# Oil diffusion pump with cooled baffle and backing valve

**Who needs it and why**
- Scanning electron microscopes need clean high vacuum in the column. The pump hangs in the closed cabinet, under the main valve; a rotary pump backs it.
- We build 200 a year.

**Goals**
- At least 150 L/s for air at the mounting face.
- 1 x 10⁻⁴ Pa or lower when clean.
- Works with backing pressure up to 30 Pa.
- Ready within 30 minutes of switching on.
- Stops at least 80 % of the oil vapour that would fly straight towards the column.

**Limits**
- Height below the main valve: 410 mm.
- Dry mass: 20 kg, so that one fitter can hang it.
- Factory cost: 2,000 euros.

**What it connects to**
- Main valve: JIS B 2290 annex size 80 face, 160 mm across, 96 mm opening, four M8 bolts on a 135 mm circle.
- Backing line: rubber vacuum hose, 19 mm bore. Gauge on the backing side: hose, 6 mm bore.
- Electricity: 100 V, fused at 10 A, screw terminals for open-ended leads. The microscope has the switch.
- Water: 1.5 L/min at 20 °C, up to 3 bar, hoses of 10 mm bore. It may warm by 10 K.
- Compressed air: 4 to 6 bar, 4 mm tube.

**Safety and care**
- If the water fails or the boiler runs dry, heating stops without the operator.
- If compressed air fails, the backing line closes and stays shut with air at atmospheric pressure on either side.
- Cleaning, and renewal of oil and seals, on a bench with hand tools. No weld may be cut.
- A failed heater can be changed without opening the vacuum.

**Design reasoning**

**What the brief fixes**

The main loads are atmospheric pressure on every wall, 3 bar in the water circuit, 6 bar in the valve's cylinder and a boiler at about 220 °C. Heat is capped by the 10 A fuse. I take 800 W, which is 8 A at 100 V.

**1. Bore: a four-inch barrel**

The barrel is 122 mm stainless tube with a 2 mm wall. Gas enters round a top jet 58 mm across, through 83 cm². At 11.6 L/s per cm² and a capture factor of 0.4, that is about 385 L/s bare. Baffle and adapter should leave about 170 L/s at the mounting face.

A 90 mm bore would be lighter. Its bare speed scales to about 224 L/s, and the same baffle and adapter would leave about 130 L/s. That misses 150.

**2. Jets: three rings and an ejector**

Three nested aluminium chimneys, 84, 60 and 36 mm across, divide the boiler into rooms. Oil creeps inward under the inner two through 0.6 mm slits and loses its light fractions on the way, so the top jet gets the cleanest vapour. Counting the ejector's throat, the outlet areas are shared about 68, 20 and 11 % between the rooms.

Ring jets alone are weak against backing pressure, so an ejector with a 13 mm throat blows into the foreline.

The stack must come out for cleaning. Its foot is 114 mm across and the inlet bore 116 mm. The ejector ends 55.5 mm from the axis, inside the foot's radius, so everything lifts straight out. An aluminium tie rod holds the stack down and grows with it. A pin in the floor enters a notch in the foot, and so aims the ejector.

**3. Boiler: heat from outside the vacuum**

An immersed heater would warm the oil faster, but changing it would open the vacuum. I swage a sheathed element into a steel platen and clamp that under the floor with one M8 stud.

The floor is 8 mm mild steel. Through its 104 mm pad, 800 W makes a difference of about 15 K across the thickness; stainless would have about 47 K. The bow is about 0.03 mm against 0.13 mm, so the platen keeps its contact.

The charge is 150 mL, about 15 mm deep with the stack's walls in it. Floor, platen and element weigh 1.3 kg together: 1.3 × 0.49 kJ/kgK × 300 K = 190 kJ, or four minutes at 800 W. Oil, jets and losses take the rest of the warm-up.

**4. Water: one path, two kinds of cooled wall**

A second tube round the barrel would put long water welds against the vacuum wall. I braze on a copper coil instead, 8 mm outside and 5.6 mm bore. It makes about four and a half turns, then wraps the foreline elbow.

The baffle is short and all its vanes need cooling at their feet, so it gets a water jacket. Water passes the baffle first, while coldest, then the coil. Were all 800 W to reach the water, 1.5 L/min would warm by 7.6 K.

**5. Baffle: twelve equal vanes**

Concentric chevron rings would need a different blank for each diameter. For cost, I use twelve identical copper vanes, laser-cut and folded twice. Each flap falls at 45° and reaches about 28.5 mm sideways. At the liner the next vane is 28 mm away, so the flaps overlap from above. Nickel plate protects the copper.

**6. Joining a wide pump to a narrower face**

The barrel needs a 120 mm seal and a 160 mm bolt circle; the main valve has a 135 mm circle. A nickel-plated steel adapter joins them. Seven M10 × 80 bolts run from the inlet flange to the adapter, 2.5 mm outside the baffle's rims, and clamp both joints. The eighth hole stays empty beside the valve's side flange.

The heights are 26 for the heater room, 8 floor, 225 jet stack, 1 clearance, 57 baffle and 49 adapter: 366 mm.

**7. Backing valve: air opens, spring shuts**

A double-acting cylinder would stay where it was when the air failed. A spring gives 175 N shut and 272 N open. Atmosphere from the pump side lifts the poppet with about 42 N over its 23 mm seal circle, so the spring holds it.

Air acts on a 32 mm bore less an 8 mm stem, 754 mm². At 4 bar that is 302 N. The 8 mm lift opens 503 mm² round a 20 mm seat, whose own area is 314 mm².

A bellows would seal the stem better, but this is the backing side, and two O-rings with a vented room between them cost less. Knurled union rings open the valve by hand. A circlip catches the spring after one turn of the cap.

To free that circlip, the spring must be held down at 272 N, which would otherwise take a press. So a hand clamp must come in the box, though it isn't in the model yet: two equal steel plates, 60 × 30 × 5 mm, each with a 12 mm slot from one long edge to round its middle, and two M6 × 70 screws with wing nuts, 44 mm apart. One plate goes under the piston, round the stem; the other lies on the spring's retainer, round the rod. Each screw pulls 136 N, for which 0.2 × 136 N × 6 mm = 0.16 Nm is enough, an easy turn for the fingers. With the retainer down on the rod's shoulder, its rim is 0.5 mm below the circlip, which comes out through the slot. The nuts then back off 22.3 mm, until the spring is slack; plates and gap take 57 mm of the screws' 70.

**8. Two heat guards in the live lead**

A 60 °C manual-reset thermostat sits on the cooled wall between the last two turns of the coil. A 400 °C cut-out sits on the platen. Leads near the boiler have mica and glass insulation.

**How each family is made**

At 200 a year I avoid casting and moulding tools.

- Barrel, jacket and outlet pipes: stock tube, cut square or mitred.
- Flanges, floor, adapter and valve parts: turned. The welded-on inlet and foreline flanges get their grooves after welding, which would distort them.
- Outer chimney and heat shield: spun, with round corners. The other chimneys and the skirts: turned.
- Coil and foreline elbow: bent tube.
- Vanes, guard, plates and carriers: laser-cut and bent or rolled.
- Spring: coiled and shot-peened.
- Bought: element, thermostat, cut-out, O-rings, screws, clips, hose, clamps and air elbow.

**Order of assembly**

1. Weld floor and foreline arm to the barrel; slide on the coil; weld on the inlet flange. Thread the elbow through the coil's wrap and weld it, then the foreline flange, guard and carriers.
2. Silver-braze coil, sockets and thermostat pad; weld on the studs. Leak-test, mask the earth stud and paint.
3. Fit plates, heater, both heat guards, leads and heat shield. Test earth and insulation.
4. Lower in the jet stack, notch over pin; screw down its cap; add oil.
5. Weld the baffle's jacket and braze in the vanes. Stack seals, baffle and adapter; tighten crosswise to 10 Nm.
6. Fit nipples, hose and clamps.
7. Hang a small plate baffle in the foreline flange, to catch oil vapour leaving that way. Bolt on the valve's foot, then add its body with the outlet pipe, and last the piston unit with its cap.

**Check against the brief**

- Speed, 150 L/s: to be tested; estimate 170.
- Pressure, 10⁻⁴ Pa: to be tested; estimate 3 × 10⁻⁵.
- Backing pressure, 30 Pa: to be tested; I expect at least 40.
- Ready in 30 minutes: to be tested; estimate 20.
- Oil vapour stopped, 80 %: to be tested; estimate 94 %.
- Height, 410 mm: met, 366.
- Mass, 20 kg: to be weighed; estimate 16. The adapter alone is about 5.5 kg.
- Main valve, hoses, air tube and lead ends: met. The face is 160 mm across, with a 96 mm opening and four M8 threads on 135 mm. The hose ends are 22 mm for the 19 mm bore, 10.5 for 10 and 8 for 6; the air tube is 4 mm, and the leads end bare.
- Fuse, 10 A: met, 8 A.
- Water rise, 10 K: met, 7.6 K at full flow.
- Strength at 3 bar of water and 6 bar of air: met in the tube walls. The baffle's liner, with vacuum behind it, carries most: 0.4 MPa × 58 / 2 = 12 MPa, against a yield of 170. The water hose's rating must be had from its maker.
- Air, 4 to 6 bar: to be tested. At 4 bar, 302 N less 272 N of spring and 5 N of atmosphere on the stem leaves 25 N for seal friction. The spring's tolerance comes off that too, so both must be worked out before release; if they take more, the spring must be softer.
- Heating stops without water or oil: to be tested.
- Backing line closes without air: met, 175 N against 42 N from the pump side; atmosphere on the other side presses the poppet shut.
- Bench service: met but for one seal. Oil, jet stack and the other seals need only hand tools; with the poppet's pin punched out, the valve's stem and piston lift out together. The small O-ring under the piston's nut stays open until the hand clamp is drawn and tried: it must hold the spring's 272 N, at 0.16 Nm on each wing nut, while the circlip comes off.
- Heater change: met; the heater comes off from below, and the floor stays shut.
- Cost, 2,000 euros: not costed. Stock tube, equal vanes and O-ring stem seals serve it.

**Weak spots, and what some still need**

- The baffle and adapter take over half of the bare speed.
- The open spring is stressed to about 925 MPa, hence the peening. Its wire grade must be fixed and its fatigue life worked out.
- The 10 mm inlet flange would dish at about 20 Nm on the bolts, so the caution plate must give the 10 Nm.
- Vapour pressure lifts the oil outside the stack to an estimated 6 mm below the foreline's bore, so overfilling matters, and the plate must give the 150 mL charge as well.
- The leads have single insulation and rely on the closed cabinet.

design.py (build123d, millimetres) builds the pieces and their assembly, and ends with product, the parts list, where each made piece names the folder of its shop programs. Its other words: bodies: what moves as one, the first standing still; joins: how the copies of a body hold; joints: a tree, each at 0 in the pose drawn; after: joints that move first; stops: copies that meet at the end of a range; springs: their two ends; order: each copy with the way it comes from, and how far; show: about six seconds of the product at work; stands: false if it is held, hung or bolted down; mounted: what a wall, door or bench holds; set: formed after fitting; along: threaded on before the wire is fixed; tube: a soft hose that may be pinched shut; part_of: the larger machine; yearly: how many are made in a year; spec: the ratings, loads, sizes and flows of such a product; turn: leaves its place by turning; harnesses: wires and cables with their ends, holds and runs, cut to length; fills: oil, gas, sand, potting or vacuum in a vessel, not drawn. Part 1 of 3:

FILE: design.py
"""Four-inch oil diffusion pump with a water-cooled baffle and an air-driven foreline valve."""
from math import acos, cos, degrees, radians, sin, sqrt

from build123d import *


WELD_GAP, BRAZE_GAP, SLIP = 0.4, 0.1, 0.1  # on the diameter
EDGE, LEAD, GROOVE_EDGE = 0.4, 0.7, 0.2  # chamfers: plain edges; starts of threads and spigots; the adapter's seal grooves
GROOVE = {4: (5, 3), 2: (2.7, 1.5)}  # O-ring cord: groove width and depth
RADIAL_GLAND, SLIDING_GLAND = 1.55, 1.72  # radial room for a 2 mm cord: against vacuum, in the air piston
HEXAGON = {4: (7, 2.8, 3.2), 6: (10, 4, 5.2), 8: (13, 5.3, 6.8), 10: (16, 6.4, 8.4)}  # flats, head, nut
WASHER = {3: (3.2, 7, 0.5), 4: (4.3, 9, 0.8), 6: (6.4, 12, 1.6), 8: (8.4, 16, 1.6), 10: (10.5, 20, 2)}

# Pump body. Inlet: JIS B 2290 annex size 100. Foreline: size 25. Both are 2 thinner than the standard's.
BARREL_D, WALL = 122, 2
INLET_Z, INLET_D, INLET_T, INLET_BORE, INLET_SOCKET = 250, 185, 10, 116, 4
INLET_PCD, INLET_HOLES, INLET_HOLE, INLET_START, INLET_SEAL = 160, 8, 12, 22.5, 120
BARREL_H = INLET_Z + INLET_SOCKET
FLOOR_Z, FLOOR_T, FLOOR_PAD, FLOOR_RIM, FLOOR_BORE, POST_D, POST_H = 26, 8, 1.5, 1.5, 119, 14, 30
FLOOR_LEDGE, FLOOR_LEAD, KEY_D, KEY_L, KEY_IN, KEY_UP = FLOOR_PAD + FLOOR_RIM, 2, 2.5, 8, 5, 1.5
STUD_IN, STUD_TAP, STUD_L, TIE_IN, TIE_TAP, TIE_FUNNEL = 8, 9, 33, 10, 12, 11
ARM_D, ARM_X, ARM_Z, ARM_R, VALVE_X = 30, 56.5, 83, 60, 140
FORE_Z, FORE_D, FORE_T, FORE_SOCKET, FORE_PCD, FORE_HOLE, FORE_SEAL = 159, 90, 6, 3, 70, 10, 40
SHEET = 1  # thickness and inner bend radius of the thin folded pieces
GUARD_W, GUARD_H, GUARD_T, GUARD_Z, GUARD_END = 52, 31, 1.5, 39, 105
PLATE_R, PLATE_T, PLATE_MARGIN, PLATE_HOLE, PLATE_PILOT, CARRIER_LAND = 66, 0.5, 3.5, 2.6, 1.7, 1.5
RATING, CAUTION = (62, 75), (54, 30)  # degrees of arc, height
RATING_AT, CAUTION_AT = Pos(0, 0, 71.5) * Rot(Z=-90), Pos(0, 0, 94) * Rot(Z=54)

# Heater and its wiring
PLATEN_D, PLATEN_T, STUD_HOLE, SHIELD_D, SHIELD_BOSS, SHIELD_DISH = 104, 10, 9, 118, 24, 7
ELEMENT_D, TRACK_W, TRACK_H = 6.5, 6, 6  # the round sheath is 0.5 wider than its track, and swaged flush it is compacted 3 %
ELEMENT_OUT, ELEMENT_IN, ELEMENT_BEND, LEG_Y, LEG_UP, LEG_END, LEG_HOLE = 43, 19, 11, 12, TRACK_H / 2, 57, 11
BUSH_D, BUSH_L, TERMINAL_D, TERMINAL_L = 8, 10, 3.6, 6  # a bush takes the crimp and the end of the glass sleeving
PLATEN_Z = FLOOR_Z - PLATEN_T
CUTOUT_X, CUTOUT_H, CUTOUT_TABS, CUTOUT_SPAN = 31.5, 10.5, 5.5, 25  # its live screws and lugs stay 3 from platen and shield
CUTOUT_SEAT, BRACKET_L, BRACKET_W, BRACKET_HOLE = (15.4, 1.5), 17, 7, 3.4  # the seat in the platen: across, deep
TAB_W, TAB_T, TAB_L, TAB_GRIP, LUG_T, LUG_TOE = 6.3, 0.8, 8, 6, 0.8, 22  # tabs to IEC 61210; the ring lugs toe in toward the eyelet
PAD_D, PAD_L, PAD_TAP, PAD_ANGLE = 16.8, 11, 7, 120
SWITCH_D, THERMOSTAT_H, THERMOSTAT_SPAN, THERMOSTAT_STUD = 15, 16, 17, 6  # a finger reaches the button between the receptacles
EYELET_D, EYELET_RIM, EYELET_T, EYELET_GRIP, EYELET_Z, SIDE_EYELET_X, SIDE_EYELET_Z = 10, 13, 0.5, 1.9, 9.5, 70, 16
WIRE_D, SLEEVE_D, SLEEVE_GRIP, SLEEVE_X, SLEEVE_L = 3, 6, 5.5, 81, 41
CLIP_X, CLIP_Y, CLIP_W, CLIP_HOLE, CLIP_STUD, CLIP_TAP = 86, 10, 8, 5.3, (7.1, 15), 7.5
LOOM_D, LOOM_Z, LOOM_ANGLE, RISER_Z, RISER_ANGLE = 6.5, 11, 88, 75, 128  # the sleeved pair to the thermostat, and the studs of its clips
P_CLIP_W, P_CLIP_T, P_CLIP_REACH = 12, 0.5, 10
STUD_FLANGE, EARTH_STUD, EARTH_Z, EARTH_ANGLE, WAVE_T = (5.5, 0.8), 10, 19, 140, 0.5

# Jet stack and foreline baffle
JET_WALL, JET_PLAY, JET_SHOULDER, OIL_GAP, VAPOUR_DROP, SPIN_R = 1.5, 0.6, 1, 0.6, 7.5, 3
# Diameter, top over the floor, vapour holes and their size. With the ejector, the three boiler rooms have 68, 20 and 12 % of
# the outlets as of the heat, and pass 1.2 g/s at 170 Pa; the oil then stands 11 deep, and 6 under the foreline outside the bell.
OUTER, MIDDLE, INNER = (84, 145, 24, 7), (60, 178, 16, 5), (36, 211, 14, 4)
BELL_D, BELL_H, BELL_FOOT, NOTCH_W, OIL_HOLES, OIL_HOLE, OIL_HOLE_Z = 114, 11, FLOOR_LEDGE - FLOOR_T, 3, 6, 4, -0.5
STEP_D = BELL_D - 2 * JET_WALL - JET_PLAY
SKIRT_CROWN, SKIRT_SEAT, SKIRT_ROOM, SKIRT_DROP, SKIRT_FLARE = 14, 3, 5, 18, 20  # all three jets land between turns of the coil
TIE_D, TIE_M, TIE_END, TIE_STUD, TIE_NECK, JET_TAP = 8, 6, 15, 9, 4.6, 10
TIE_L = FLOOR_T + INNER[1] - POST_H + TIE_IN
EJECTOR_D, EJECTOR_X, EJECTOR_L, EJECTOR_BORE, EJECTOR_THROAT = 20, 38.5, 17, 17, 13  # it holds about 65 Pa in the foreline
TRAP_ROD, TRAP_D, TRAP_CHORD, TRAP_PITCH, TRAP_PLATES, TRAP_GRIP, HANGER_D, HANGER_SEAT = 4, 24, 3.5, 9, 3, 16, 32, 1.3
TRAP_L = TRAP_PLATES * TRAP_PITCH + SHEET + TRAP_GRIP

# Water baffle and adapter. Its top has the groove and bolt circle of JIS B 2290 annex size 80, and takes M8 bolts with washers.
BAFFLE_Z, BAFFLE_H, RIM_D, RIM_T, TONGUE = INLET_Z + INLET_T, 57, 145, 9, 2
JACKET_D, LINER_D, JACKET_H = 142, 116, BAFFLE_H - 2 * RIM_T
PORTS, PORT_UP, BOSS_D, BOSS_L, BOSS_SPIGOT, BOSS_BORE = (45, 90), 27.5, 18, 24, 14, 9
HUB_Z, HUB_D, HUB_T, HUB_CORE, HUB_SLOT, HUB_CROWN = 303, 24, 4, 17, 4.3, 0.5
VANES, VANE_START, VANE_H, VANE_SLOPE, VANE_FOLD, FLAP_IN, FLAP_OUT = 12, 12, 20, 13, 45, 7, 39  # each flap reaches under the next vane
VANE_ROOT, VANE_FOOT, FOOT_FOLD = 18, (5, 7), 94  # each vane slides out in its slot until its foot lies on the liner
ADAPTER_Z, ADAPTER_H, ADAPTER_BORE, COLLAR_D, COLLAR_H = BAFFLE_Z + BAFFLE_H, 49, 96, 177, 19
TOP_D, TOP_PCD, TOP_SEAL, TOP_TAP, TOP_SINK, COLLAR_TAP = 160, 135, 100, 16, 9, 13.3
LONG_BOLT = 80  # tightened crosswise to 10 Nm: 1 Nm shuts the seals, and 20 would dish the inlet flange

# Water circuit; nipples screw in by G1/4 (ISO 228)
COIL_D, COIL_WALL, COIL_PITCH, COIL_TOP, COIL_LEAD_R, COIL_LEAD, COIL_LEVEL = 8, 1.2, 25, 224, 18, 16, 144
COIL_R = (BARREL_D + COIL_D) / 2
WRAP_R, WRAP_PITCH = (ARM_D + COIL_D) / 2, 16  # the wrap lies within 0.2 of the elbow, which silver braze fills
COIL_START = Plane((COIL_LEAD_R, COIL_R + COIL_LEAD_R + COIL_LEAD, COIL_TOP), x_dir=(-1, 0, 0), z_dir=(0, -1, 0))
COIL = [  # feed, turn, bend, radius, pitch
    (COIL_LEAD, 0, 90, COIL_LEAD_R, 0), (0, 180, COIL_LEVEL, COIL_R, 0), (0, 0, 1505, COIL_R, -COIL_PITCH),  # down the barrel
    (12, -55, 43, 25, 0), (17.5, -131, 84, 19.1, 0), (12.5, -162, 102, 19.2, 0),  # to the foreline; straights for the clamp
    (13.5, 36, 440, WRAP_R, WRAP_PITCH), (12, 4, 107, COIL_LEAD_R, 0), (12, 41, 60, 22, 0), (COIL_LEAD, 0, 0, 0, 0)]  # round its elbow, and out
PAD_Z = COIL_TOP - COIL_PITCH * (3.5 + (PAD_ANGLE - 90 - COIL_LEVEL) / 360)  # between the last two turns
ELBOW_START, ELBOW_LEAD = Plane((0, 0, 0), x_dir=(0, 0, 1), z_dir=(1, 0, 0)), 2
ELBOW = [(ELBOW_LEAD, 0, 90, ARM_R, 0), (FORE_Z + FORE_SOCKET - ARM_Z - ARM_R, 0, 0, 0, 0)]
ARM_L = VALVE_X - ARM_R - ELBOW_LEAD - ARM_X
PIPE_D, PIPE_PITCH, PIPE_CORE, PIPE_TAP, PIPE_DRILL = 13.157, 1.337, 11.8, 14.5, 17
PIPE_SEAT, STAY, STAY_AT = 13.6, (10, 20), (3, 11)
SOCKET_AF, SOCKET_L, SOCKET_LAP, WATER_BORE = 17, 28, 8, 6.5
NIPPLE_AF, NIPPLE_D, NIPPLE_HEX, NIPPLE_THREAD, NIPPLE_L = 16, 18, 10, 12, 35
NIPPLE_RELIEF, BARB_D, BARBS, BARB_GROOVE = (11.2, 2.5), 10.5, (21, 25, 29), (9.5, 1.5)  # grooves: root, width
HOSE_D, HOSE_BORE, HOSE_R, BAND_W, BAND_T, HOSE_CLAMP_AT = 15, 10.4, 42, 9, 0.7, 18  # the bore as the barbs stretch it

# Angle valve; its branch points along its own x
VALVE = Pos(VALVE_X, 0, 0) * Rot(Z=-126)
FOOT_Z, FOOT_T, NECK_D, NECK_END, NECK_WELD = FORE_Z + FORE_T, 8, 28, 26, 2.5  # the weld lies sunk in the flange
BODY_Z, BODY_H, BODY_D, BODY_BORE, SPIGOT = 192, 50.5, 42, 36, 6.5
UNION_M, FINE, UNION_THREAD, SHOULDER_D, RELIEF, THREAD_CLEAR = 44, 1, 9, 42.4, 2, 0.3
RING_D, RING_H, RING_LIP = 48, 14, 2
SEAT_Z, SEAT_BORE, SEAT_COLLAR, GLAND_AT = 206, 20, 3, 1.8
POPPET_D, POPPET_T, POPPET_BOSS, POPPET_H, POPPET_FLOOR, PORT_SEAL, PIN_D, PIN_UP = 30, 5, 14, 20, 10, 22, 3, 5
POPPET_RECESS, KEEPER_LIP, KEEPER_ROOT, KEEPER_T, KEEPER_BOSS, KEEPER_H, KEEPER_TAP = 24.6, 21.9, 19.1, 1.15, 12, 2.4, 5
STEM_D, STEM_PLAY, STEM_M, STEM_STUD, BONNET_T, WEEP_D = 8, 0.06, 5, 10, 2.5, 1.5
BONNET_Z = BODY_Z + BODY_H
CYLINDER_Z, CYLINDER_H, CYLINDER_D, CYLINDER_BORE, CYLINDER_COLLAR, CYLINDER_THREAD = BONNET_Z + BONNET_T, 41, 38, 32, 2, 10
PISTON_Z, PISTON_H, PISTON_FLOOR, PISTON_CUP, PISTON_GLAND, PISTON_FOOT = 253, 13, 3, 26, 8, (29, 6)
PISTON_HOLE, STUD_SEAL, LIFT = 5.3, (7.6, 0.75), 8
SPRING_D, SPRING_WIRE, SPRING_COILS, SPRING_FREE = 25, 2.7, 4, 43.5  # 175 N shut, 272 N open
RETAINER_D, RETAINER_H, RETAINER_T, RETAINER_FLANGE, RETAINER_HOLE, RETAINER_SLACK = 19, 10, 1.5, 0.8, 6.2, 1
CIRCLIP = (4, 9, 0.7)  # DIN 6799: groove, outside, thickness
CEILING_Z, SPRING_Z = CYLINDER_Z + CYLINDER_H, PISTON_Z + PISTON_FLOOR
SPRING_L, RETAINER_UP = CEILING_Z - RETAINER_FLANGE - SPRING_Z, CEILING_Z - RETAINER_H - SPRING_Z
CIRCLIP_UP, CIRCLIP_SLOT = RETAINER_UP + RETAINER_T + RETAINER_SLACK, CIRCLIP[2] + 0.05
CAP_D, CAP_T, CAP_SKIRT, CAP_HOLE = 42, 4, 8, 10
GUIDE_D, GUIDE_T, GUIDE_BOSS, GUIDE_H, GUIDE_BORE, GUIDE_HOLE = 30, 2.5, 9.5, 14, 6, 3.4
GUIDE_SCREWS, VENT, VENT_D = PolarLocations(9.5, 3, -60, 270), PolarLocations(12.5, 1, 230), 2
ROD_D, ROD_L, ROD_STOP, ROD_TAP = 5.8, 66, 10, 8
AIR_Z, AIR_M, AIR_OUT, AIR_TUBE_Z, SPANNER_HOLE = 256.5, 5, 13.5, 12, (2.5, 1.2)
BRANCH_Z, BRANCH_D, BRANCH_BORE, SIDE_X, SIDE_D, SIDE_T, SIDE_PCD, SIDE_HOLE = 219, 28, 19, 53, 50, 8, 40, 4.5
OUTLET_D, OUTLET_X, OUTLET_SOCKET, LEG_L, TAIL_L, TAIL_BORE = 22, 80, 4, 27, 52, 16
STUB_L = OUTLET_X - SIDE_X - SIDE_T + OUTLET_SOCKET
GAUGE_BACK, GAUGE_D, GAUGE_L, GAUGE_HOLE, GAUGE_BORE = 12, 8, 17, 6, 3

INLET_BOLTS = PolarLocations(INLET_PCD / 2, INLET_HOLES, INLET_START)
TOP_BOLTS, FORE_BOLTS, SIDE_BOLTS = (PolarLocations(pcd / 2, 4, 45) for pcd in (TOP_PCD, FORE_PCD, SIDE_PCD))
UP, DOWN = (Align.CENTER, Align.CENTER, Align.MIN), (Align.CENTER, Align.CENTER, Align.MAX)
FLIP, ALONG_X = Rot(X=180), Rot(Y=90)
PITCH = {3: 0.5, 4: 0.7, 5: 0.8, 6: 1, 8: 1.25, 10: 1.5}
CORE = {3: 2.5, 4: 3.3, 5: 4.2, 6: 5, 8: 6.8, 10: 8.5}


# ---- Shared features

def half_section(*corners):
    """The sketch of a turned piece, from corners (diameter, z) or (diameter, z, chamfer)."""
    with BuildSketch(Plane.XZ) as sketch:
        with BuildLine():
            Polyline([(d / 2, z) for d, z, *_ in corners], close=True)
        make_face()
        for d, z, size in (corner for corner in corners if len(corner) == 3):
            chamfer(sketch.vertices().sort_by_distance((d / 2, z, 0))[0], size)
    return sketch.sketch


def cut_ring(inner, outer, z, height):
    revolve(half_section((inner, z), (outer, z), (outer, z + height), (inner, z + height)), mode=Mode.SUBTRACT)


def face_groove(bore, cord, z, way=-1):
    width, depth = GROOVE[cord]
    cut_ring(bore, bore + 2 * width, z, way * depth)


def drilled_depth(m, thread):
    return thread + 1.6 * PITCH[m]


def tapped(m, thread, core=None, depth=None):
    """A blind thread and its core hole, down from the current locations."""
    Cylinder(m / 2, thread, align=DOWN, mode=Mode.SUBTRACT)
    Cylinder((core or CORE[m]) / 2, depth or drilled_depth(m, thread), align=DOWN, mode=Mode.SUBTRACT)


def countersink(d):
    Cone(0, d / 2, d / 2, align=DOWN, mode=Mode.SUBTRACT)


def water_port(z):
    """G1/4 down from z, behind a seat for the nipple's O-ring."""
    with Locations((0, 0, z)):
        tapped(PIPE_D, PIPE_TAP, PIPE_CORE, PIPE_DRILL)
    floor = z - NIPPLE_RELIEF[1]
    revolve(half_section((0, floor), (PIPE_SEAT, floor), (PIPE_SEAT, z - LEAD), (PIPE_SEAT + LEAD, z), (0, z)), mode=Mode.SUBTRACT)


def radial(d, z, angles):
    """Places on a round wall, their z pointing outward."""
    return [Rot(Z=angle) * Pos(d / 2, 0, z) * ALONG_X for angle in angles]


def around(count):
    return [360 * (k + 0.5) / count for k in range(count)]


def pierce(places, d, depth=6):
    with Locations(places):
        Cylinder(d / 2, 2 * depth, mode=Mode.SUBTRACT)


def tube(d, wall, length):
    with BuildPart() as part:
        Cylinder(d / 2, length, align=UP, rotation=(0, 0, 200))
        Hole(d / 2 - wall)
    return part.part


def saddle(d, z):
    """Hollows the lower end to a round wall, whose axis runs along x at this z."""
    with Locations(Pos(0, 0, z) * ALONG_X):
        Cylinder(d / 2, 2 * d, mode=Mode.SUBTRACT)


def spun(line, thickness):
    with BuildSketch(Plane.XZ) as wall:
        with BuildLine():
            add(line)
            offset(amount=thickness, side=Side.LEFT)
        make_face()
    revolve(wall.sketch)


def stations(start, rows):
    """Follows a bending table: each row's planes at its start, at its bend and at its end."""
    for feed, turn, angle, radius, pitch in rows:
        bend = start.location * Pos(0, 0, feed) * Rot(Z=turn)
        end = Plane(bend * Pos(radius, pitch * angle / 360, 0) * Rot(Y=angle) * Pos(-radius, 0, 0))
        yield start, Plane(bend), end
        start = end


def bent_tube(d, wall, start, rows):
    with BuildSketch() as ring:
        Circle(d / 2)
        Circle(d / 2 - wall, mode=Mode.SUBTRACT)
    with BuildPart() as part:
        for (feed, _, angle, radius, pitch), (begin, bend, _) in zip(rows, stations(start, rows)):
            centre = bend.origin + bend.x_dir * radius
            if feed:
                extrude(begin * ring.face(), feed, dir=begin.z_dir)
            if pitch:
                turns = Edge.make_helix(abs(pitch), abs(pitch) * angle / 360, radius, lefthand=pitch < 0)
                sweep(bend * ring.face(), Plane(centre, x_dir=-bend.x_dir, z_dir=bend.y_dir * pitch) * turns, is_frenet=True)
            elif angle:
                revolve(bend * ring.face(), Axis(centre, bend.y_dir), angle)
    return part.part


# ---- Pump body

TERMINALS = [Pos(LEG_END, y, PLATEN_Z + LEG_UP) * ALONG_X for y in (-LEG_Y, LEG_Y)]
BARREL_EYELET, KEY = radial(BARREL_D, EYELET_Z, [0]), radial(STEP_D, FLOOR_LEDGE + KEY_UP, [0])
GUARD_EYELET = Pos(SIDE_EYELET_X, GUARD_W / 2, SIDE_EYELET_Z - GUARD_Z) * Rot(X=-90)


def make_barrel():
    with BuildPart() as part:
        add(tube(BARREL_D, WALL, BARREL_H))
        pierce(radial(BARREL_D, ARM_Z, [0]), ARM_D + WELD_GAP)
        cut_ring(0, FLOOR_BORE, 0, FLOOR_Z + FLOOR_LEDGE)  # the floor's seat
        pierce(TERMINALS, LEG_HOLE)
        pierce(BARREL_EYELET, EYELET_D + SLIP)
    return part.part


def make_inlet_flange():
    socket = BARREL_D + WELD_GAP
    with BuildPart() as part:
        revolve(half_section((socket, 0), (INLET_D, 0, LEAD), (INLET_D, INLET_T, LEAD), (INLET_BORE, INLET_T, EDGE),
                             (INLET_BORE, INLET_SOCKET), (socket, INLET_SOCKET)))
        face_groove(INLET_SEAL, 4, INLET_T)
        with Locations(*INLET_BOLTS):
            Hole(INLET_HOLE / 2)
    return part.part


def make_boiler_floor():
    """Boiler plate, which bows little under its heat. Its thin rim is welded right through, and its step centres the jet stack."""
    rim = FLOOR_BORE - SLIP
    with BuildPart() as part:
        revolve(half_section((0, 0), (PLATEN_D, 0), (PLATEN_D + 2 * FLOOR_PAD, FLOOR_PAD), (rim, FLOOR_PAD), (rim, FLOOR_LEDGE),
                             (STEP_D, FLOOR_LEDGE), (STEP_D, FLOOR_T, FLOOR_LEAD), (POST_D, FLOOR_T), (POST_D, POST_H, EDGE), (0, POST_H)))
        with Locations(FLIP):
            tapped(8, STUD_TAP)
        with Locations((0, 0, POST_H)):
            tapped(TIE_M, TIE_TAP)
            countersink(TIE_FUNNEL)
        pierce(KEY, KEY_D, KEY_IN)
    return part.part


def make_foreline_arm():
    with BuildPart() as part:
        add(tube(ARM_D, WALL, ARM_L))
        saddle(BARREL_D - 2 * WALL, -ARM_X)  # flush with the bore
    return part.part


def make_foreline_elbow():
    return bent_tube(ARM_D, WALL, ELBOW_START, ELBOW)


def make_foreline_flange():
    socket, bore, recess = ARM_D + WELD_GAP, ARM_D - 2 * WALL, HANGER_D + 0.6
    with BuildPart() as part:
        revolve(half_section((socket, 0), (FORE_D, 0, EDGE), (FORE_D, FORE_T, EDGE), (recess, FORE_T), (recess, FORE_T - HANGER_SEAT),
                             (bore, FORE_T - HANGER_SEAT), (bore, FORE_SOCKET), (socket, FORE_SOCKET)))
        face_groove(FORE_SEAL, 4, FORE_T)
        with Locations(*FORE_BOLTS):
            Hole(FORE_HOLE / 2)
    return part.part


def make_coil():
    return bent_tube(COIL_D, COIL_WALL, COIL_START, COIL)


GUARD_X = sqrt((BARREL_D / 2) ** 2 - (GUARD_W / 2 - 2 * GUARD_T) ** 2)


def make_guard():
    y = (GUARD_W - GUARD_T) / 2
    with BuildPart() as part:
        with BuildSketch(Plane.YZ.offset(GUARD_X)):
            with BuildLine():
                FilletPolyline((-y, -GUARD_H), (-y, -GUARD_T / 2), (y, -GUARD_T / 2), (y, -GUARD_H), radius=1.5 * GUARD_T)
            trace(line_width=GUARD_T)
        extrude(amount=GUARD_END - GUARD_X, dir=(1, 0, 0))
        Hole(BARREL_D / 2)
        pierce(GUARD_EYELET, EYELET_D + SLIP)
    return part.part


def plate_screws(arc, height):
    angle = arc / 2 - PLATE_MARGIN / radians(PLATE_R)
    return [place for side in (-1, 1) for place in radial(2 * (PLATE_R + PLATE_T), side * (height / 2 - PLATE_MARGIN), (-angle, angle))]


def curved_plate(arc, height):
    with BuildPart() as part:
        with BuildSketch(Plane.XZ.rotated((0, 0, -arc / 2))), Locations((PLATE_R + PLATE_T / 2, 0)):
            Rectangle(PLATE_T, height)
        revolve(revolution_arc=arc)
        pierce(plate_screws(arc, height), PLATE_HOLE)
    return part.part


CARRIER_LEG = PLATE_R - 2 * SHEET - sqrt((BARREL_D / 2) ** 2 - (CARRIER_LAND + SHEET) ** 2)


def carrier(arc, height):
    """A rolled bridge on two feet, which keeps a plate off the hot wall."""
    with BuildPart() as part:
        with BuildSketch():
            with BuildLine():
                bow = CenterArc((0, 0), PLATE_R - SHEET / 2, -arc / 2, arc)
                land = PolarLine(bow @ 1, CARRIER_LAND, direction=bow % 1)
                knee = JernArc(land @ 1, land % 1, 1.5 * SHEET, 90)
                leg = PolarLine(knee @ 1, CARRIER_LEG, direction=knee % 1)
                mirror([land, knee, leg], Plane.XZ)
            trace(line_width=SHEET)
        extrude(amount=height / 2, both=True)
        pierce(plate_screws(arc, height), PLATE_PILOT)
    return part.part


def make_rating_plate():
    return curved_plate(*RATING)


def make_rating_carrier():
    return carrier(*RATING)


def make_caution_plate():
    return curved_plate(*CAUTION)


def make_caution_carrier():
    return carrier(*CAUTION)


# ---- Heater

CUTOUT_POLES = [Pos(0, side * CUTOUT_SPAN / 2, CUTOUT_TABS + TAB_T / 2) * Rot(Z=-side * LUG_TOE) for side in (-1, 1)]
THERMOSTAT_POLES = [Pos(0, side * THERMOSTAT_SPAN / 2, THERMOSTAT_H) for side in (-1, 1)]


def element_path():
    """In along one leg, round an outer and an inner loop, and out along the other leg."""
    with BuildSketch() as loop:
        Circle(ELEMENT_OUT)
        Rectangle(LEG_END, 2 * LEG_Y, align=(Align.MIN, Align.CENTER))
        Circle(ELEMENT_IN, mode=Mode.SUBTRACT)
        Rectangle(LEG_END, LEG_Y, align=(Align.MAX, Align.CENTER), mode=Mode.SUBTRACT)
        fillet([v for v in loop.vertices() if v.X < LEG_END - 1 and abs(v.Y) > 1], ELEMENT_BEND)
    return Wire(loop.edges().sort_by(Axis.X)[:-1])


def element_track():
    path = element_path()
    with BuildPart() as part:
        with BuildSketch(Plane.YZ.offset(LEG_END)), Locations(((path @ 0).Y, 0)):
            SlotOverall(2 * TRACK_H, TRACK_W, rotation=90)
            split(bisect_by=Plane.XZ, keep=Keep.BOTTOM)
        sweep(path=path)
    return part.part


def make_platen():
    """Heated from below, it bows with the floor and bears on it with its whole ground face."""
    with BuildPart() as part:
        revolve(half_section((STUD_HOLE, 0), (PLATEN_D, 0, EDGE), (PLATEN_D, PLATEN_T, EDGE), (STUD_HOLE, PLATEN_T)))
        add(element_track(), mode=Mode.SUBTRACT)
        with Locations(Pos(CUTOUT_X, 0) * FLIP):
            Hole(CUTOUT_SEAT[0] / 2, CUTOUT_SEAT[1])
        with Locations((CUTOUT_X + BRACKET_L, 0)):
            Hole(3 / 2)
    return part.part


def make_element():
    """As swaged into the platen's track; its cold ends stay round."""
    with BuildPart() as part:
        with BuildSketch(Plane.YZ.offset(LEG_END)), Locations((-LEG_Y, LEG_UP), (LEG_Y, LEG_UP)):
            Circle(ELEMENT_D / 2)
        extrude(amount=ELEMENT_OUT - LEG_END)
        platen = Cylinder(PLATEN_D / 2, 2 * PLATEN_T, mode=Mode.SUBTRACT)
        add(element_track() & platen)
    return part.part


def shield_line():
    """The underside of the heat shield, from its hole to its rim."""
    boss = SHIELD_BOSS / 2
    with BuildLine() as line:
        FilletPolyline((STUD_HOLE / 2, 0), (boss, 0), (boss + SHIELD_DISH, -SHIELD_DISH), (SHIELD_D / 2, -SHIELD_DISH), radius=SPIN_R)
    return line.wire()


def make_heat_shield():
    """It shuts the barrel's foot over heater, cut-out and wiring; its nut lies in the dish."""
    with BuildPart() as part:
        spun(shield_line(), SHEET)
    return part.part


def make_cut_out():
    """It opens the live lead when the boiler runs dry: the platen works at about 320 C. Its bracket presses it on its seat and aims its terminals."""
    with BuildPart() as part:
        Cylinder(SWITCH_D / 2, CUTOUT_H, align=UP)
        Cylinder(SWITCH_D / 2, CUTOUT_SEAT[1], align=DOWN)
        with BuildSketch(), Locations((BRACKET_L / 2, 0)):
            SlotCenterToCenter(BRACKET_L, BRACKET_W)
        extrude(amount=TAB_T)
        with Locations((BRACKET_L, 0)):
            Hole(BRACKET_HOLE / 2)
        with BuildSketch(Plane.XY.offset(CUTOUT_TABS + TAB_T / 2)):
            SlotCenterToCenter(CUTOUT_SPAN, TAB_W, rotation=90)
        extrude(amount=-TAB_T)
        with Locations(CUTOUT_POLES):
            Cylinder(2.3, 3 * TAB_T, align=DOWN)
            Hole(3 / 2)
    return part.part


def make_thermostat():
    """It opens the live lead when the cooling water fails, until its button is pressed. Its upright tabs take the leads at whatever angle it tightens."""
    with BuildPart() as part:
        Cylinder(SWITCH_D / 2, THERMOSTAT_H, align=UP)
        with BuildSketch():
            RegularPolygon(8, 6, major_radius=False, rotation=30)
        extrude(amount=4)
        Cylinder(2, THERMOSTAT_STUD, align=DOWN)
        with BuildSketch(Plane.XY.offset(THERMOSTAT_H)):
            SlotCenterToCenter(SWITCH_D, 10, rotation=90)
        extrude(amount=-4)
        Cylinder(1.5, THERMOSTAT_H + 3, align=UP)
        with Locations(THERMOSTAT_POLES):
            Box(TAB_W, TAB_T, TAB_L, align=UP)
    return part.part


def make_thermostat_pad():
    """Brazed to the wall between two turns of the coil, where the largest jet lands."""
    with BuildPart() as part:
        revolve(half_section((0, -WALL), (PAD_D, -WALL), (PAD_D, PAD_L, EDGE), (0, PAD_L)))
        saddle(BARREL_D, -BARREL_D / 2)
        with Locations((0, 0, PAD_L)):
            tapped(4, PAD_TAP)
    return part.part


def make_eyelet():
    bore, inside = EYELET_D - 2 * EYELET_T, -EYELET_GRIP - EYELET_T
    with BuildPart() as part:
        revolve(half_section((bore, EYELET_T, EDGE), (EYELET_RIM, EYELET_T), (EYELET_RIM, inside), (bore, inside, EDGE)))
        cut_ring(EYELET_D, EYELET_RIM, 0, -EYELET_GRIP)
    return part.part


def make_lead_clip():
    """One of two halves, which grip the leads by their sleeves."""
    with BuildPart() as part:
        with BuildSketch(Plane.YZ):
            Rectangle(2 * CLIP_Y, 2 * SHEET)
            with GridLocations(2 * CLIP_Y, 0, 2, 1):
                Circle(SLEEVE_GRIP / 2 + SHEET)
                Circle(SLEEVE_GRIP / 2, mode=Mode.SUBTRACT)
        extrude(amount=CLIP_W / 2, both=True)
        split(bisect_by=Plane.XY)
        Hole(CLIP_HOLE / 2)
    return part.part


def p_loop(d):
    return Pos(P_CLIP_REACH, 0, P_CLIP_T - d / 2) * Rot(X=-90)


def p_clip(d):
    """On its stud it holds leads of this diameter clear of the boiler's wall."""
    with BuildPart() as part:
        with Locations((P_CLIP_REACH, 0)):
            Box(P_CLIP_REACH + P_CLIP_W / 2, P_CLIP_W, 2 * P_CLIP_T, align=(Align.MAX, Align.CENTER, Align.MIN))
        Hole(CLIP_HOLE / 2)
        with Locations(p_loop(d)):
            Cylinder(d / 2 + P_CLIP_T, P_CLIP_W)
            Hole(d / 2)
    return part.part


def make_loom_clip():
    return p_clip(LOOM_D)


def make_earth_clip():
    return p_clip(WIRE_D)


def make_clip_stud():
    with BuildPart() as part:
        add(rod(*CLIP_STUD))
        tapped(5, CLIP_TAP)
    return part.part


def make_earth_stud():
    with BuildPart() as part:
        Cylinder(2, EARTH_STUD, align=UP)
        Cylinder(STUD_FLANGE[0] / 2, STUD_FLANGE[1], align=UP)
    return part.part


# ---- Jet stack and foreline baffle

def vapour_holes(d, top, count, size):
    return radial(d, top - VAPOUR_DROP, around(count)), size


def bell_line():
    """The inside of the outer chimney, from its centre hole down to its foot."""
    r, foot, top = OUTER[0] / 2 - JET_WALL, BELL_D / 2 - JET_WALL, OUTER[1] - JET_WALL
    hole = MIDDLE[0] / 2 + JET_SHOULDER + JET_PLAY
    with BuildLine() as line:
        FilletPolyline((hole, top), (r, top), (r, BELL_H + foot - r), (foot, BELL_H), (foot, BELL_FOOT), radius=SPIN_R)
    return line.wire()


def make_outer_chimney():
    """It seats only with its notch over the floor's pin, and its ejector then faces the foreline."""
    with BuildPart() as part:
        spun(bell_line(), JET_WALL)
        pierce(*vapour_holes(*OUTER))
        pierce(radial(BELL_D, OIL_HOLE_Z, around(OIL_HOLES)), OIL_HOLE)
        pierce(radial(OUTER[0], ARM_Z - FLOOR_Z - FLOOR_T, [0]), EJECTOR_D)
        with BuildSketch(Plane.YZ), Locations((0, BELL_FOOT)):
            SlotOverall(2 * (KEY_UP + KEY_D), NOTCH_W, rotation=90)
        extrude(amount=BELL_D, mode=Mode.SUBTRACT)
    return part.part


def chimney(stage, below):
    """Its shoulder carries the skirt of the stage below. The oil creeps inward through the slit under it, rid of its light fractions."""
    d, top = stage[:2]
    bore, stock = d - 2 * JET_WALL, d + 2 * JET_SHOULDER
    with BuildPart() as part:
        revolve(half_section((bore, OIL_GAP), (stock, OIL_GAP), (stock, below[1]), (d, below[1]), (d, top, EDGE), (bore, top)))
        pierce(*vapour_holes(*stage))
    return part.part


def make_middle_chimney():
    return chimney(MIDDLE, OUTER)


def make_inner_chimney():
    return chimney(INNER, MIDDLE)


def skirt(d, hole):
    """It sits on a chimney of diameter d and turns its vapour down and outward; the jet above runs down its crown."""
    seat, room, lip = d + JET_PLAY, d + SKIRT_ROOM, d + SKIRT_FLARE
    with BuildPart() as part:
        revolve(half_section((hole, 0), (seat, 0), (seat, -SKIRT_SEAT, EDGE), (room, -SKIRT_SEAT), (lip, -SKIRT_DROP), (lip + 2, -SKIRT_DROP),
                             (lip + 2, 2 - SKIRT_DROP), (room + 3, 0), (room + 3 - 2 * SKIRT_CROWN, SKIRT_CROWN), (hole, SKIRT_CROWN)))
    return part.part


def make_lower_skirt():
    return skirt(OUTER[0], MIDDLE[0] + 2 * SLIP)


def make_middle_skirt():
    return skirt(MIDDLE[0], INNER[0] + 2 * SLIP)


def make_jet_cap():
    """Tapped blind, so that no vapour gets out above the top jet."""
    with BuildPart() as part:
        add(skirt(INNER[0], 0))
        with Locations(FLIP):
            tapped(TIE_M, JET_TAP)
    return part.part


def make_tie_rod():
    """Its shoulder locks it in the cap, by which it is screwed into the floor's post. It grows as the stack does."""
    with BuildPart() as part:
        revolve(half_section((0, -TIE_L), (TIE_M, -TIE_L, LEAD), (TIE_M, TIE_END - TIE_L), (TIE_D, TIE_END - TIE_L), (TIE_D, 0),
                             (TIE_M, 0), (TIE_M, TIE_STUD, LEAD), (0, TIE_STUD)))
        cut_ring(TIE_NECK, TIE_D, 0, RELIEF)
    return part.part


def make_ejector():
    d = EJECTOR_D - WELD_GAP
    with BuildPart() as part:
        revolve(half_section((EJECTOR_THROAT, 0), (d, 0, EDGE), (d, EJECTOR_L, EDGE), (EJECTOR_BORE, EJECTOR_L), (EJECTOR_THROAT, 5)))
    return part.part


def make_trap_hanger():
    with BuildPart() as part:
        with BuildSketch():
            Circle(HANGER_D / 2)
            Circle(TRAP_D / 2, mode=Mode.SUBTRACT)
            Rectangle(TRAP_D + 2, 2.5)
            Circle(TRAP_ROD)
            Circle((TRAP_ROD + WELD_GAP) / 2, mode=Mode.SUBTRACT)
        extrude(amount=SHEET)
    return part.part


def make_trap_plate():
    with BuildPart() as part:
        Cylinder(TRAP_D / 2, SHEET, align=UP)
        split(bisect_by=Plane.YZ.offset(TRAP_CHORD), keep=Keep.BOTTOM)
        Hole((TRAP_ROD + WELD_GAP) / 2)
    return part.part


def rod(d, length, align=DOWN):
    with BuildPart() as part:
        Cylinder(d / 2, length, align=align)
    return part.part


def make_trap_rod():
    return rod(TRAP_ROD, TRAP_L)


# ---- Water baffle and adapter

def make_baffle_rim():
    """Its tongue falls away from the liner, so that the weld leaves no crevice in the water."""
    bore, inner, outer = LINER_D - 2 * WALL, LINER_D + WELD_GAP, JACKET_D - 2 * WALL - WELD_GAP
    with BuildPart() as part:
        revolve(half_section((bore, 0, EDGE), (RIM_D, 0, EDGE), (RIM_D, RIM_T - 3), (JACKET_D, RIM_T), (outer, RIM_T),
                             (outer, RIM_T + TONGUE, EDGE), (inner, RIM_T + TONGUE, TONGUE - 0.5), (inner, RIM_T), (bore, RIM_T)))
    return part.part


def make_liner():
    return tube(LINER_D, WALL, JACKET_H)


def make_jacket():
    with BuildPart() as part:
        add(tube(JACKET_D, WALL, JACKET_H))
        pierce(radial(JACKET_D, PORT_UP, PORTS), BOSS_SPIGOT)
    return part.part


def make_divider():  # sends the water the long way round
    with BuildPart() as part:
        Box((JACKET_D - LINER_D) / 2 - WALL - WELD_GAP, JACKET_H - 2 * TONGUE - WELD_GAP, SHEET, align=(Align.MIN, Align.CENTER, Align.MIN))
    return part.part


def make_water_boss():
    spigot = BOSS_SPIGOT - WELD_GAP
    with BuildPart() as part:
        revolve(half_section((BOSS_BORE, -WALL), (spigot, -WALL), (spigot, 0), (BOSS_D, 0), (BOSS_D, BOSS_L, EDGE), (BOSS_BORE, BOSS_L)))
        water_port(BOSS_L)
    return part.part


def hub_slots():
    with BuildSketch() as slots, PolarLocations(HUB_CORE / 2 + 2, VANES):
        SlotCenterToCenter(4, SHEET + BRAZE_GAP)
    return slots.sketch


def make_hub():
    with BuildPart() as part:
        revolve(half_section((0, -VANE_H), (HUB_CORE, -VANE_H, EDGE), (HUB_CORE, -HUB_T), (HUB_D, -HUB_T), (HUB_D, 0),
                             (16, 0), (15, HUB_CROWN), (0, HUB_CROWN)))
        extrude(hub_slots(), -HUB_SLOT, mode=Mode.SUBTRACT)
    return part.part


# A vane lies with x along its slanted fold. WEB is its top corner at the hub, with x along the radius.
WEB = Rot(Z=-VANE_SLOPE) * Pos(0, VANE_H)
HEEL = WEB * Pos((LINER_D - VANE_ROOT - 1.5 * BRAZE_GAP) / 2 - WALL - 2 * SHEET, 0)


def flap_rim(y):
    """The point of the flap's edge, y from the fold, that just clears the liner."""
    slope, fold = radians(VANE_SLOPE), radians(VANE_FOLD)
    reach = sqrt((LINER_D / 2 - WALL - 0.5) ** 2 - (SHEET + y * sin(fold)) ** 2) - VANE_ROOT / 2
    return Vector((reach - (1.5 * SHEET + y * cos(fold)) * sin(slope)) / cos(slope), -y)


def vane_faces():
    """The upright web, the sloping flap, and the foot that is brazed to the cold liner."""
    with BuildSketch() as web:
        Polygon((0, 0), flap_rim(0), (HEEL * Pos(0, -VANE_FOOT[1])).position, HEEL.position, WEB.position, align=None)
    with BuildSketch() as flap:
        with BuildLine():
            edge = ThreePointArc([flap_rim(y) for y in (0, FLAP_OUT / 2, FLAP_OUT)])
            Polyline(edge @ 1, (0, -FLAP_IN), (0, 0), edge @ 0)
        make_face()
    with BuildSketch() as foot, Locations(HEEL):
        Rectangle(*VANE_FOOT, align=(Align.MIN, Align.MAX))
    return web.face(), flap.face(), foot.face()


def make_vane():
    web, flap, foot = vane_faces()
    folds = [(flap, Axis((0, 0, 2 * SHEET), (-1, 0, 0)), VANE_FOLD, flap_rim(0) / 2),
             (foot, Axis((HEEL * Pos(0, 0, -SHEET)).position, Plane(HEEL).y_dir), FOOT_FOLD, (HEEL * Pos(0, -VANE_FOOT[1] / 2)).position)]
    with BuildPart() as part:
        extrude(web, SHEET, dir=(0, 0, 1))
        for leaf, axis, angle, root in folds:
            revolve(part.faces().filter_by(Plane.XY, reverse=True).sort_by_distance(root + Vector(0, 0, SHEET / 2))[0], axis, angle)
            add(Solid.extrude(leaf, (0, 0, SHEET)).rotate(axis, angle))
    return part.part


def make_adapter():
    with BuildPart() as part:
        revolve(half_section((ADAPTER_BORE, 0, EDGE), (COLLAR_D, 0, LEAD), (COLLAR_D, COLLAR_H, LEAD), (TOP_D, COLLAR_H),
                             (TOP_D, ADAPTER_H, LEAD), (ADAPTER_BORE, ADAPTER_H, EDGE)))
        face_groove(TOP_SEAL, 4, ADAPTER_H)
        chamfer(part.edges(Select.LAST).group_by(Axis.Z)[-1], GROOVE_EDGE)
        face_groove(INLET_SEAL, 4, 0, 1)
        chamfer(part.edges(Select.LAST).group_by(Axis.Z)[0], GROOVE_EDGE)
        with Locations([Pos(0, 0, ADAPTER_H) * place for place in TOP_BOLTS]):
            tapped(8, TOP_TAP)
            countersink(TOP_SINK)
        with Locations([place * FLIP for place in INLET_BOLTS]):
            tapped(10, COLLAR_TAP)
    return part.part


# ---- Water fittings

def hex_trim(flats):
    """Leaves of the piece what lies in a hexagon bar."""
    with BuildSketch() as bar:
        RegularPolygon(flats / 2, 6, major_radius=False)
    extrude(bar.sketch, 100, both=True, mode=Mode.INTERSECT)


def make_water_socket():
    cup = COIL_D + BRAZE_GAP
    with BuildPart() as part:
        revolve(half_section((cup, 0), (SOCKET_AF - 1, 0), (SOCKET_AF + 3, 2), (SOCKET_AF + 3, SOCKET_L - 2), (SOCKET_AF - 1, SOCKET_L),
                             (WATER_BORE, SOCKET_L), (WATER_BORE, SOCKET_LAP), (cup, SOCKET_LAP)))
        hex_trim(SOCKET_AF)
        water_port(SOCKET_L)
    return part.part


def make_socket_stay():
    """It hangs a socket from the flange above, so that hose and spanner don't bend the soft coil."""
    with BuildPart() as part:
        Box(*STAY, INLET_Z - COIL_TOP - SOCKET_AF / 2, align=UP)
    return part.part


def make_nipple():
    with BuildPart() as part:
        revolve(half_section((WATER_BORE, -NIPPLE_THREAD), (PIPE_D, -NIPPLE_THREAD, 1), (PIPE_D, 0), (NIPPLE_D, 0, EDGE),
                             (NIPPLE_D, NIPPLE_HEX, EDGE), (BARB_D, NIPPLE_HEX), (BARB_D, NIPPLE_L - 3), (BARB_D - 2, NIPPLE_L), (WATER_BORE, NIPPLE_L)))
        hex_trim(NIPPLE_AF)
        cut_ring(NIPPLE_RELIEF[0], NIPPLE_D, 0, -NIPPLE_RELIEF[1])
        for z in BARBS:
            cut_ring(BARB_GROOVE[0], NIPPLE_D, z, BARB_GROOVE[1])
    return part.part


def band_clamp(d):
    """A worm-drive clamp about z, its screw on the +x side."""
    with BuildPart() as part:
        Cylinder(d / 2 + BAND_T, BAND_W)
        with Locations(Pos(d / 2 + 4, 0, 0) * Rot(X=-90)):
            Cylinder(3.8, 13)
            Cylinder(2, 22)
        with BuildSketch(Plane.XZ.offset(-9)), Locations((d / 2 + 4, 0)):
            RegularPolygon(3.5, 6, major_radius=False)
        extrude(amount=-5)
        with PolarLocations(d / 2, 9, 110, 150):
            Box(3, 1, BAND_W / 2, mode=Mode.SUBTRACT)
        Hole(d / 2)
    return part.part


def make_hose():
    """A loop from the baffle's second nipple down to the top of the coil."""
    start, end = (Plane(nipple).offset(NIPPLE_HEX + 1) for nipple in NIPPLES[1:3])
    ahead = start.to_local_coords(end.origin).Z
    across = end.origin - start.offset(ahead).origin
    swing = acos(across.length / (2 * HOSE_R))
    grip = NIPPLE_L - NIPPLE_HEX
    rows = [(ahead + grip + 2 * HOSE_R * sin(swing), 0, 180 + degrees(swing), HOSE_R, 0), (0, 180, degrees(swing), HOSE_R, 0), (grip, 0, 0, 0, 0)]
    return bent_tube(HOSE_D, (HOSE_D - HOSE_BORE) / 2, Plane(start.origin, x_dir=across, z_dir=start.z_dir), rows)


# ---- Angle valve

def gland(bore, z, room=RADIAL_GLAND):
    """The groove for a 2 mm O-ring that seals in this bore."""
    cut_ring(bore - 2 * room, bore, z, GROOVE[2][0])


SEAT_GLAND = BODY_Z - FOOT_Z + GLAND_AT
BONNET_GLANDS = -GLAND_AT - GROOVE[2][0], BONNET_T + GLAND_AT
BONNET_WEEP, RING_WEEP = radial(SHOULDER_D, BONNET_T / 2, [180]), radial(RING_D, RING_LIP + RELIEF / 2, [180])


def make_foot_flange():
    bore = NECK_END + WELD_GAP
    with BuildPart() as part:
        revolve(half_section((bore, 0), (FORE_D, 0, EDGE), (FORE_D, FOOT_T, LEAD), (bore, FOOT_T, 0.3)))
        with Locations(FORE_BOLTS.locations[0]):
            Hole(STUD_HOLE / 2)
        with Locations(FORE_BOLTS.locations[1:]):
            Hole(8 / 2)
    return part.part


def make_seat():
    body, top, spigot = BODY_Z - FOOT_Z, SEAT_Z - FOOT_Z, BODY_BORE - SLIP
    collar = body - SEAT_COLLAR
    with BuildPart() as part:
        revolve(half_section((SEAT_BORE, NECK_WELD), (NECK_END, NECK_WELD), (NECK_END, FOOT_T), (NECK_D, FOOT_T), (NECK_D, collar - RING_LIP),
                             (CYLINDER_D, collar - RING_LIP, EDGE), (CYLINDER_D, collar), (SHOULDER_D, collar), (SHOULDER_D, body), (spigot, body),
                             (spigot, body + SPIGOT, EDGE), (POPPET_D, body + SPIGOT), (POPPET_D, top, EDGE), (SEAT_BORE, top)))
        gland(BODY_BORE, SEAT_GLAND)
    return part.part


def make_union_ring():  # the knurl is made but not drawn
    """A union nut, diamond-knurled all round; its lip draws a shoulder against the body."""
    with BuildPart() as part:
        revolve(half_section((CYLINDER_D + THREAD_CLEAR, 0), (RING_D, 0, 1), (RING_D, RING_H, 1), (UNION_M, RING_H),
                             (UNION_M, RING_LIP), (CYLINDER_D + THREAD_CLEAR, RING_LIP, 0.3)))
        cut_ring(UNION_M - 1, UNION_M + THREAD_CLEAR, RING_LIP, RELIEF)
        pierce(RING_WEEP, WEEP_D)  # vents the joint, and serves for the leak test
    return part.part


def make_valve_body():
    low, high = UNION_THREAD, BODY_H - UNION_THREAD
    with BuildPart() as part:
        revolve(half_section((BODY_BORE, 0, LEAD), (UNION_M, 0, LEAD), (UNION_M, low), (BODY_D, low), (BODY_D, high),
                             (UNION_M, high), (UNION_M, BODY_H, LEAD), (BODY_BORE, BODY_H, LEAD)))
        pierce(radial(BODY_D, BRANCH_Z - BODY_Z, [0]), BRANCH_D, BODY_D / 2)
    return part.part


def make_branch():
    """Its flange's face lies at z = 0, and its saddle follows the body's bore."""
    neck = BRANCH_D - BRAZE_GAP
    tip = sqrt(BODY_BORE ** 2 - neck ** 2) / 2 + 0.5 - SIDE_X
    with BuildPart() as part:
        revolve(half_section((BRANCH_BORE, tip), (neck, tip), (neck, -SIDE_T), (SIDE_D, -SIDE_T, LEAD), (SIDE_D, 0, EDGE), (BRANCH_BORE, 0)))
        saddle(BODY_BORE, -SIDE_X)
        face_groove(PORT_SEAL, 2, 0)
        with Locations(*SIDE_BOLTS):
            Hole(SIDE_HOLE / 2)
    return part.part

def make_poppet():
    with BuildPart() as part:
        revolve(half_section((0, KEEPER_T), (POPPET_RECESS, KEEPER_T), (POPPET_RECESS, 0), (POPPET_D, 0, 0.3), (POPPET_D, POPPET_T, EDGE), (POPPET_BOSS, POPPET_T),
                             (POPPET_BOSS, POPPET_H, EDGE), (STEM_D, POPPET_H), (STEM_D, POPPET_FLOOR), (0, POPPET_FLOOR)))
        with Locations(Pos(0, 0, KEEPER_T) * FLIP):
            tapped(3, KEEPER_TAP)
        pierce(radial(0, POPPET_FLOOR + PIN_UP, [90]), PIN_D, POPPET_BOSS)
    return part.part


def make_keeper():
    """Its cone makes the poppet's recess a half dovetail, so that the O-ring isn't sucked out as the valve opens."""
    hole = WASHER[3][0]
    with BuildPart() as part:
        revolve(half_section((hole, -KEEPER_H), (KEEPER_BOSS, -KEEPER_H, 0.2), (KEEPER_BOSS, 0), (KEEPER_LIP, 0), (KEEPER_LIP, 0.2),
                             (KEEPER_ROOT, KEEPER_T), (hole, KEEPER_T)))
    return part.part


STEM_L = PISTON_Z - SEAT_Z - POPPET_FLOOR


def make_stem():
    d, top = STEM_D - STEM_PLAY, STEM_L + STEM_STUD
    with BuildPart() as part:
        revolve(half_section((0, 0), (d, 0, EDGE), (d, STEM_L, EDGE), (STEM_M, STEM_L), (STEM_M, top, LEAD), (0, top)))
        pierce(radial(0, PIN_UP, [90]), PIN_D + 2 * SLIP)
    return part.part


def make_bonnet():
    """One stem seal holds the air and one the vacuum, more than a stroke apart; the room between them is vented."""
    low, high, top = BODY_BORE - SLIP, CYLINDER_BORE - SLIP, BONNET_T + SPIGOT
    with BuildPart() as part:
        revolve(half_section((STEM_D, -SPIGOT), (low, -SPIGOT, EDGE), (low, 0), (SHOULDER_D, 0), (SHOULDER_D, BONNET_T),
                             (high, BONNET_T), (high, top, EDGE), (STEM_D, top)))
        gland(BODY_BORE, BONNET_GLANDS[0])
        gland(CYLINDER_BORE, BONNET_GLANDS[1])
        for z in BONNET_GLANDS:
            cut_ring(STEM_D - 1, STEM_D + 2 * RADIAL_GLAND, z, GROOVE[2][0])
        pierce(BONNET_WEEP, WEEP_D, SHOULDER_D / 2)
    return part.part


def make_cylinder():
    with BuildPart() as part:
        revolve(half_section((CYLINDER_BORE, 0, LEAD), (SHOULDER_D, 0), (SHOULDER_D, CYLINDER_COLLAR), (CYLINDER_D, CYLINDER_COLLAR),
                             (CYLINDER_D, CYLINDER_H, LEAD), (CYLINDER_BORE, CYLINDER_H, LEAD)))
        pierce(radial(CYLINDER_D, AIR_Z - CYLINDER_Z, [180]), AIR_M)
        pierce(radial(CYLINDER_D, AIR_Z - CYLINDER_Z, [0]), *SPANNER_HOLE)  # blind, for a pin spanner
    return part.part


def make_piston():
    """Off the seat, its foot meets the bonnet before its seal reaches the air port."""
    d, hole, (foot, step) = CYLINDER_BORE - SLIP, PISTON_HOLE, PISTON_FOOT
    with BuildPart() as part:
        revolve(half_section((hole, 0), (foot, 0, EDGE), (foot, step), (d, step, EDGE), (d, PISTON_H, EDGE),
                             (PISTON_CUP, PISTON_H, EDGE), (PISTON_CUP, PISTON_FLOOR), (hole, PISTON_FLOOR)))
        gland(CYLINDER_BORE, PISTON_GLAND, SLIDING_GLAND)
        cut_ring(STEM_M, STUD_SEAL[0], PISTON_FLOOR, -STUD_SEAL[1])
    return part.part


def make_indicator_rod():
    """Its hexagon is the piston's nut, and its shoulder stops the lift under the spring's retainer."""
    stop = RETAINER_UP - LIFT
    with BuildPart() as part:
        revolve(half_section((0, 0), (ROD_STOP + 2, 0, 1.2), (ROD_STOP + 2, stop, 1.2), (ROD_D, stop), (ROD_D, ROD_L, LEAD), (0, ROD_L)))
        hex_trim(ROD_STOP)
        cut_ring(CIRCLIP[0], ROD_STOP, CIRCLIP_UP, CIRCLIP_SLOT)
        with Locations(FLIP):
            tapped(STEM_M, ROD_TAP)
    return part.part


def make_spring():  # the room that its coils take
    return tube(SPRING_D, SPRING_WIRE, SPRING_L)


def make_spring_retainer():
    """The cap holds it just off the rod's circlip, which takes the spring after one turn of the cap or of the upper ring."""
    well, floor, flange = RETAINER_D - 2 * RETAINER_T, RETAINER_T, RETAINER_H - RETAINER_FLANGE
    with BuildPart() as part:
        revolve(half_section((RETAINER_HOLE, 0), (RETAINER_D, 0, EDGE), (RETAINER_D, flange), (SPRING_D, flange), (SPRING_D, RETAINER_H, EDGE),
                             (well, RETAINER_H), (well, floor), (RETAINER_HOLE, floor)))
    return part.part


def make_cylinder_cap():  # the knurl is made but not drawn
    """Diamond-knurled all round; it bears the spring and vents the room over the piston."""
    with BuildPart() as part:
        revolve(half_section((CAP_HOLE, 0), (CYLINDER_D, 0), (CYLINDER_D, -CAP_SKIRT), (CAP_D, -CAP_SKIRT, LEAD), (CAP_D, CAP_T, 1), (CAP_HOLE, CAP_T)))
        cut_ring(CYLINDER_D - 1, CYLINDER_D + THREAD_CLEAR, 0, -RELIEF)
        with Locations(*GUIDE_SCREWS):
            Hole(3 / 2)
        with Locations(*VENT):
            Hole(VENT_D / 2)
    return part.part


def make_rod_guide():
    with BuildPart() as part:
        revolve(half_section((GUIDE_BORE, 0), (GUIDE_D, 0), (GUIDE_D, GUIDE_T, EDGE), (GUIDE_BOSS, GUIDE_T), (GUIDE_BOSS, GUIDE_H, EDGE), (GUIDE_BORE, GUIDE_H)))
        with Locations(*GUIDE_SCREWS):
            Hole(GUIDE_HOLE / 2)
        with Locations(*VENT):
            Hole(VENT_D / 2)
    return part.part
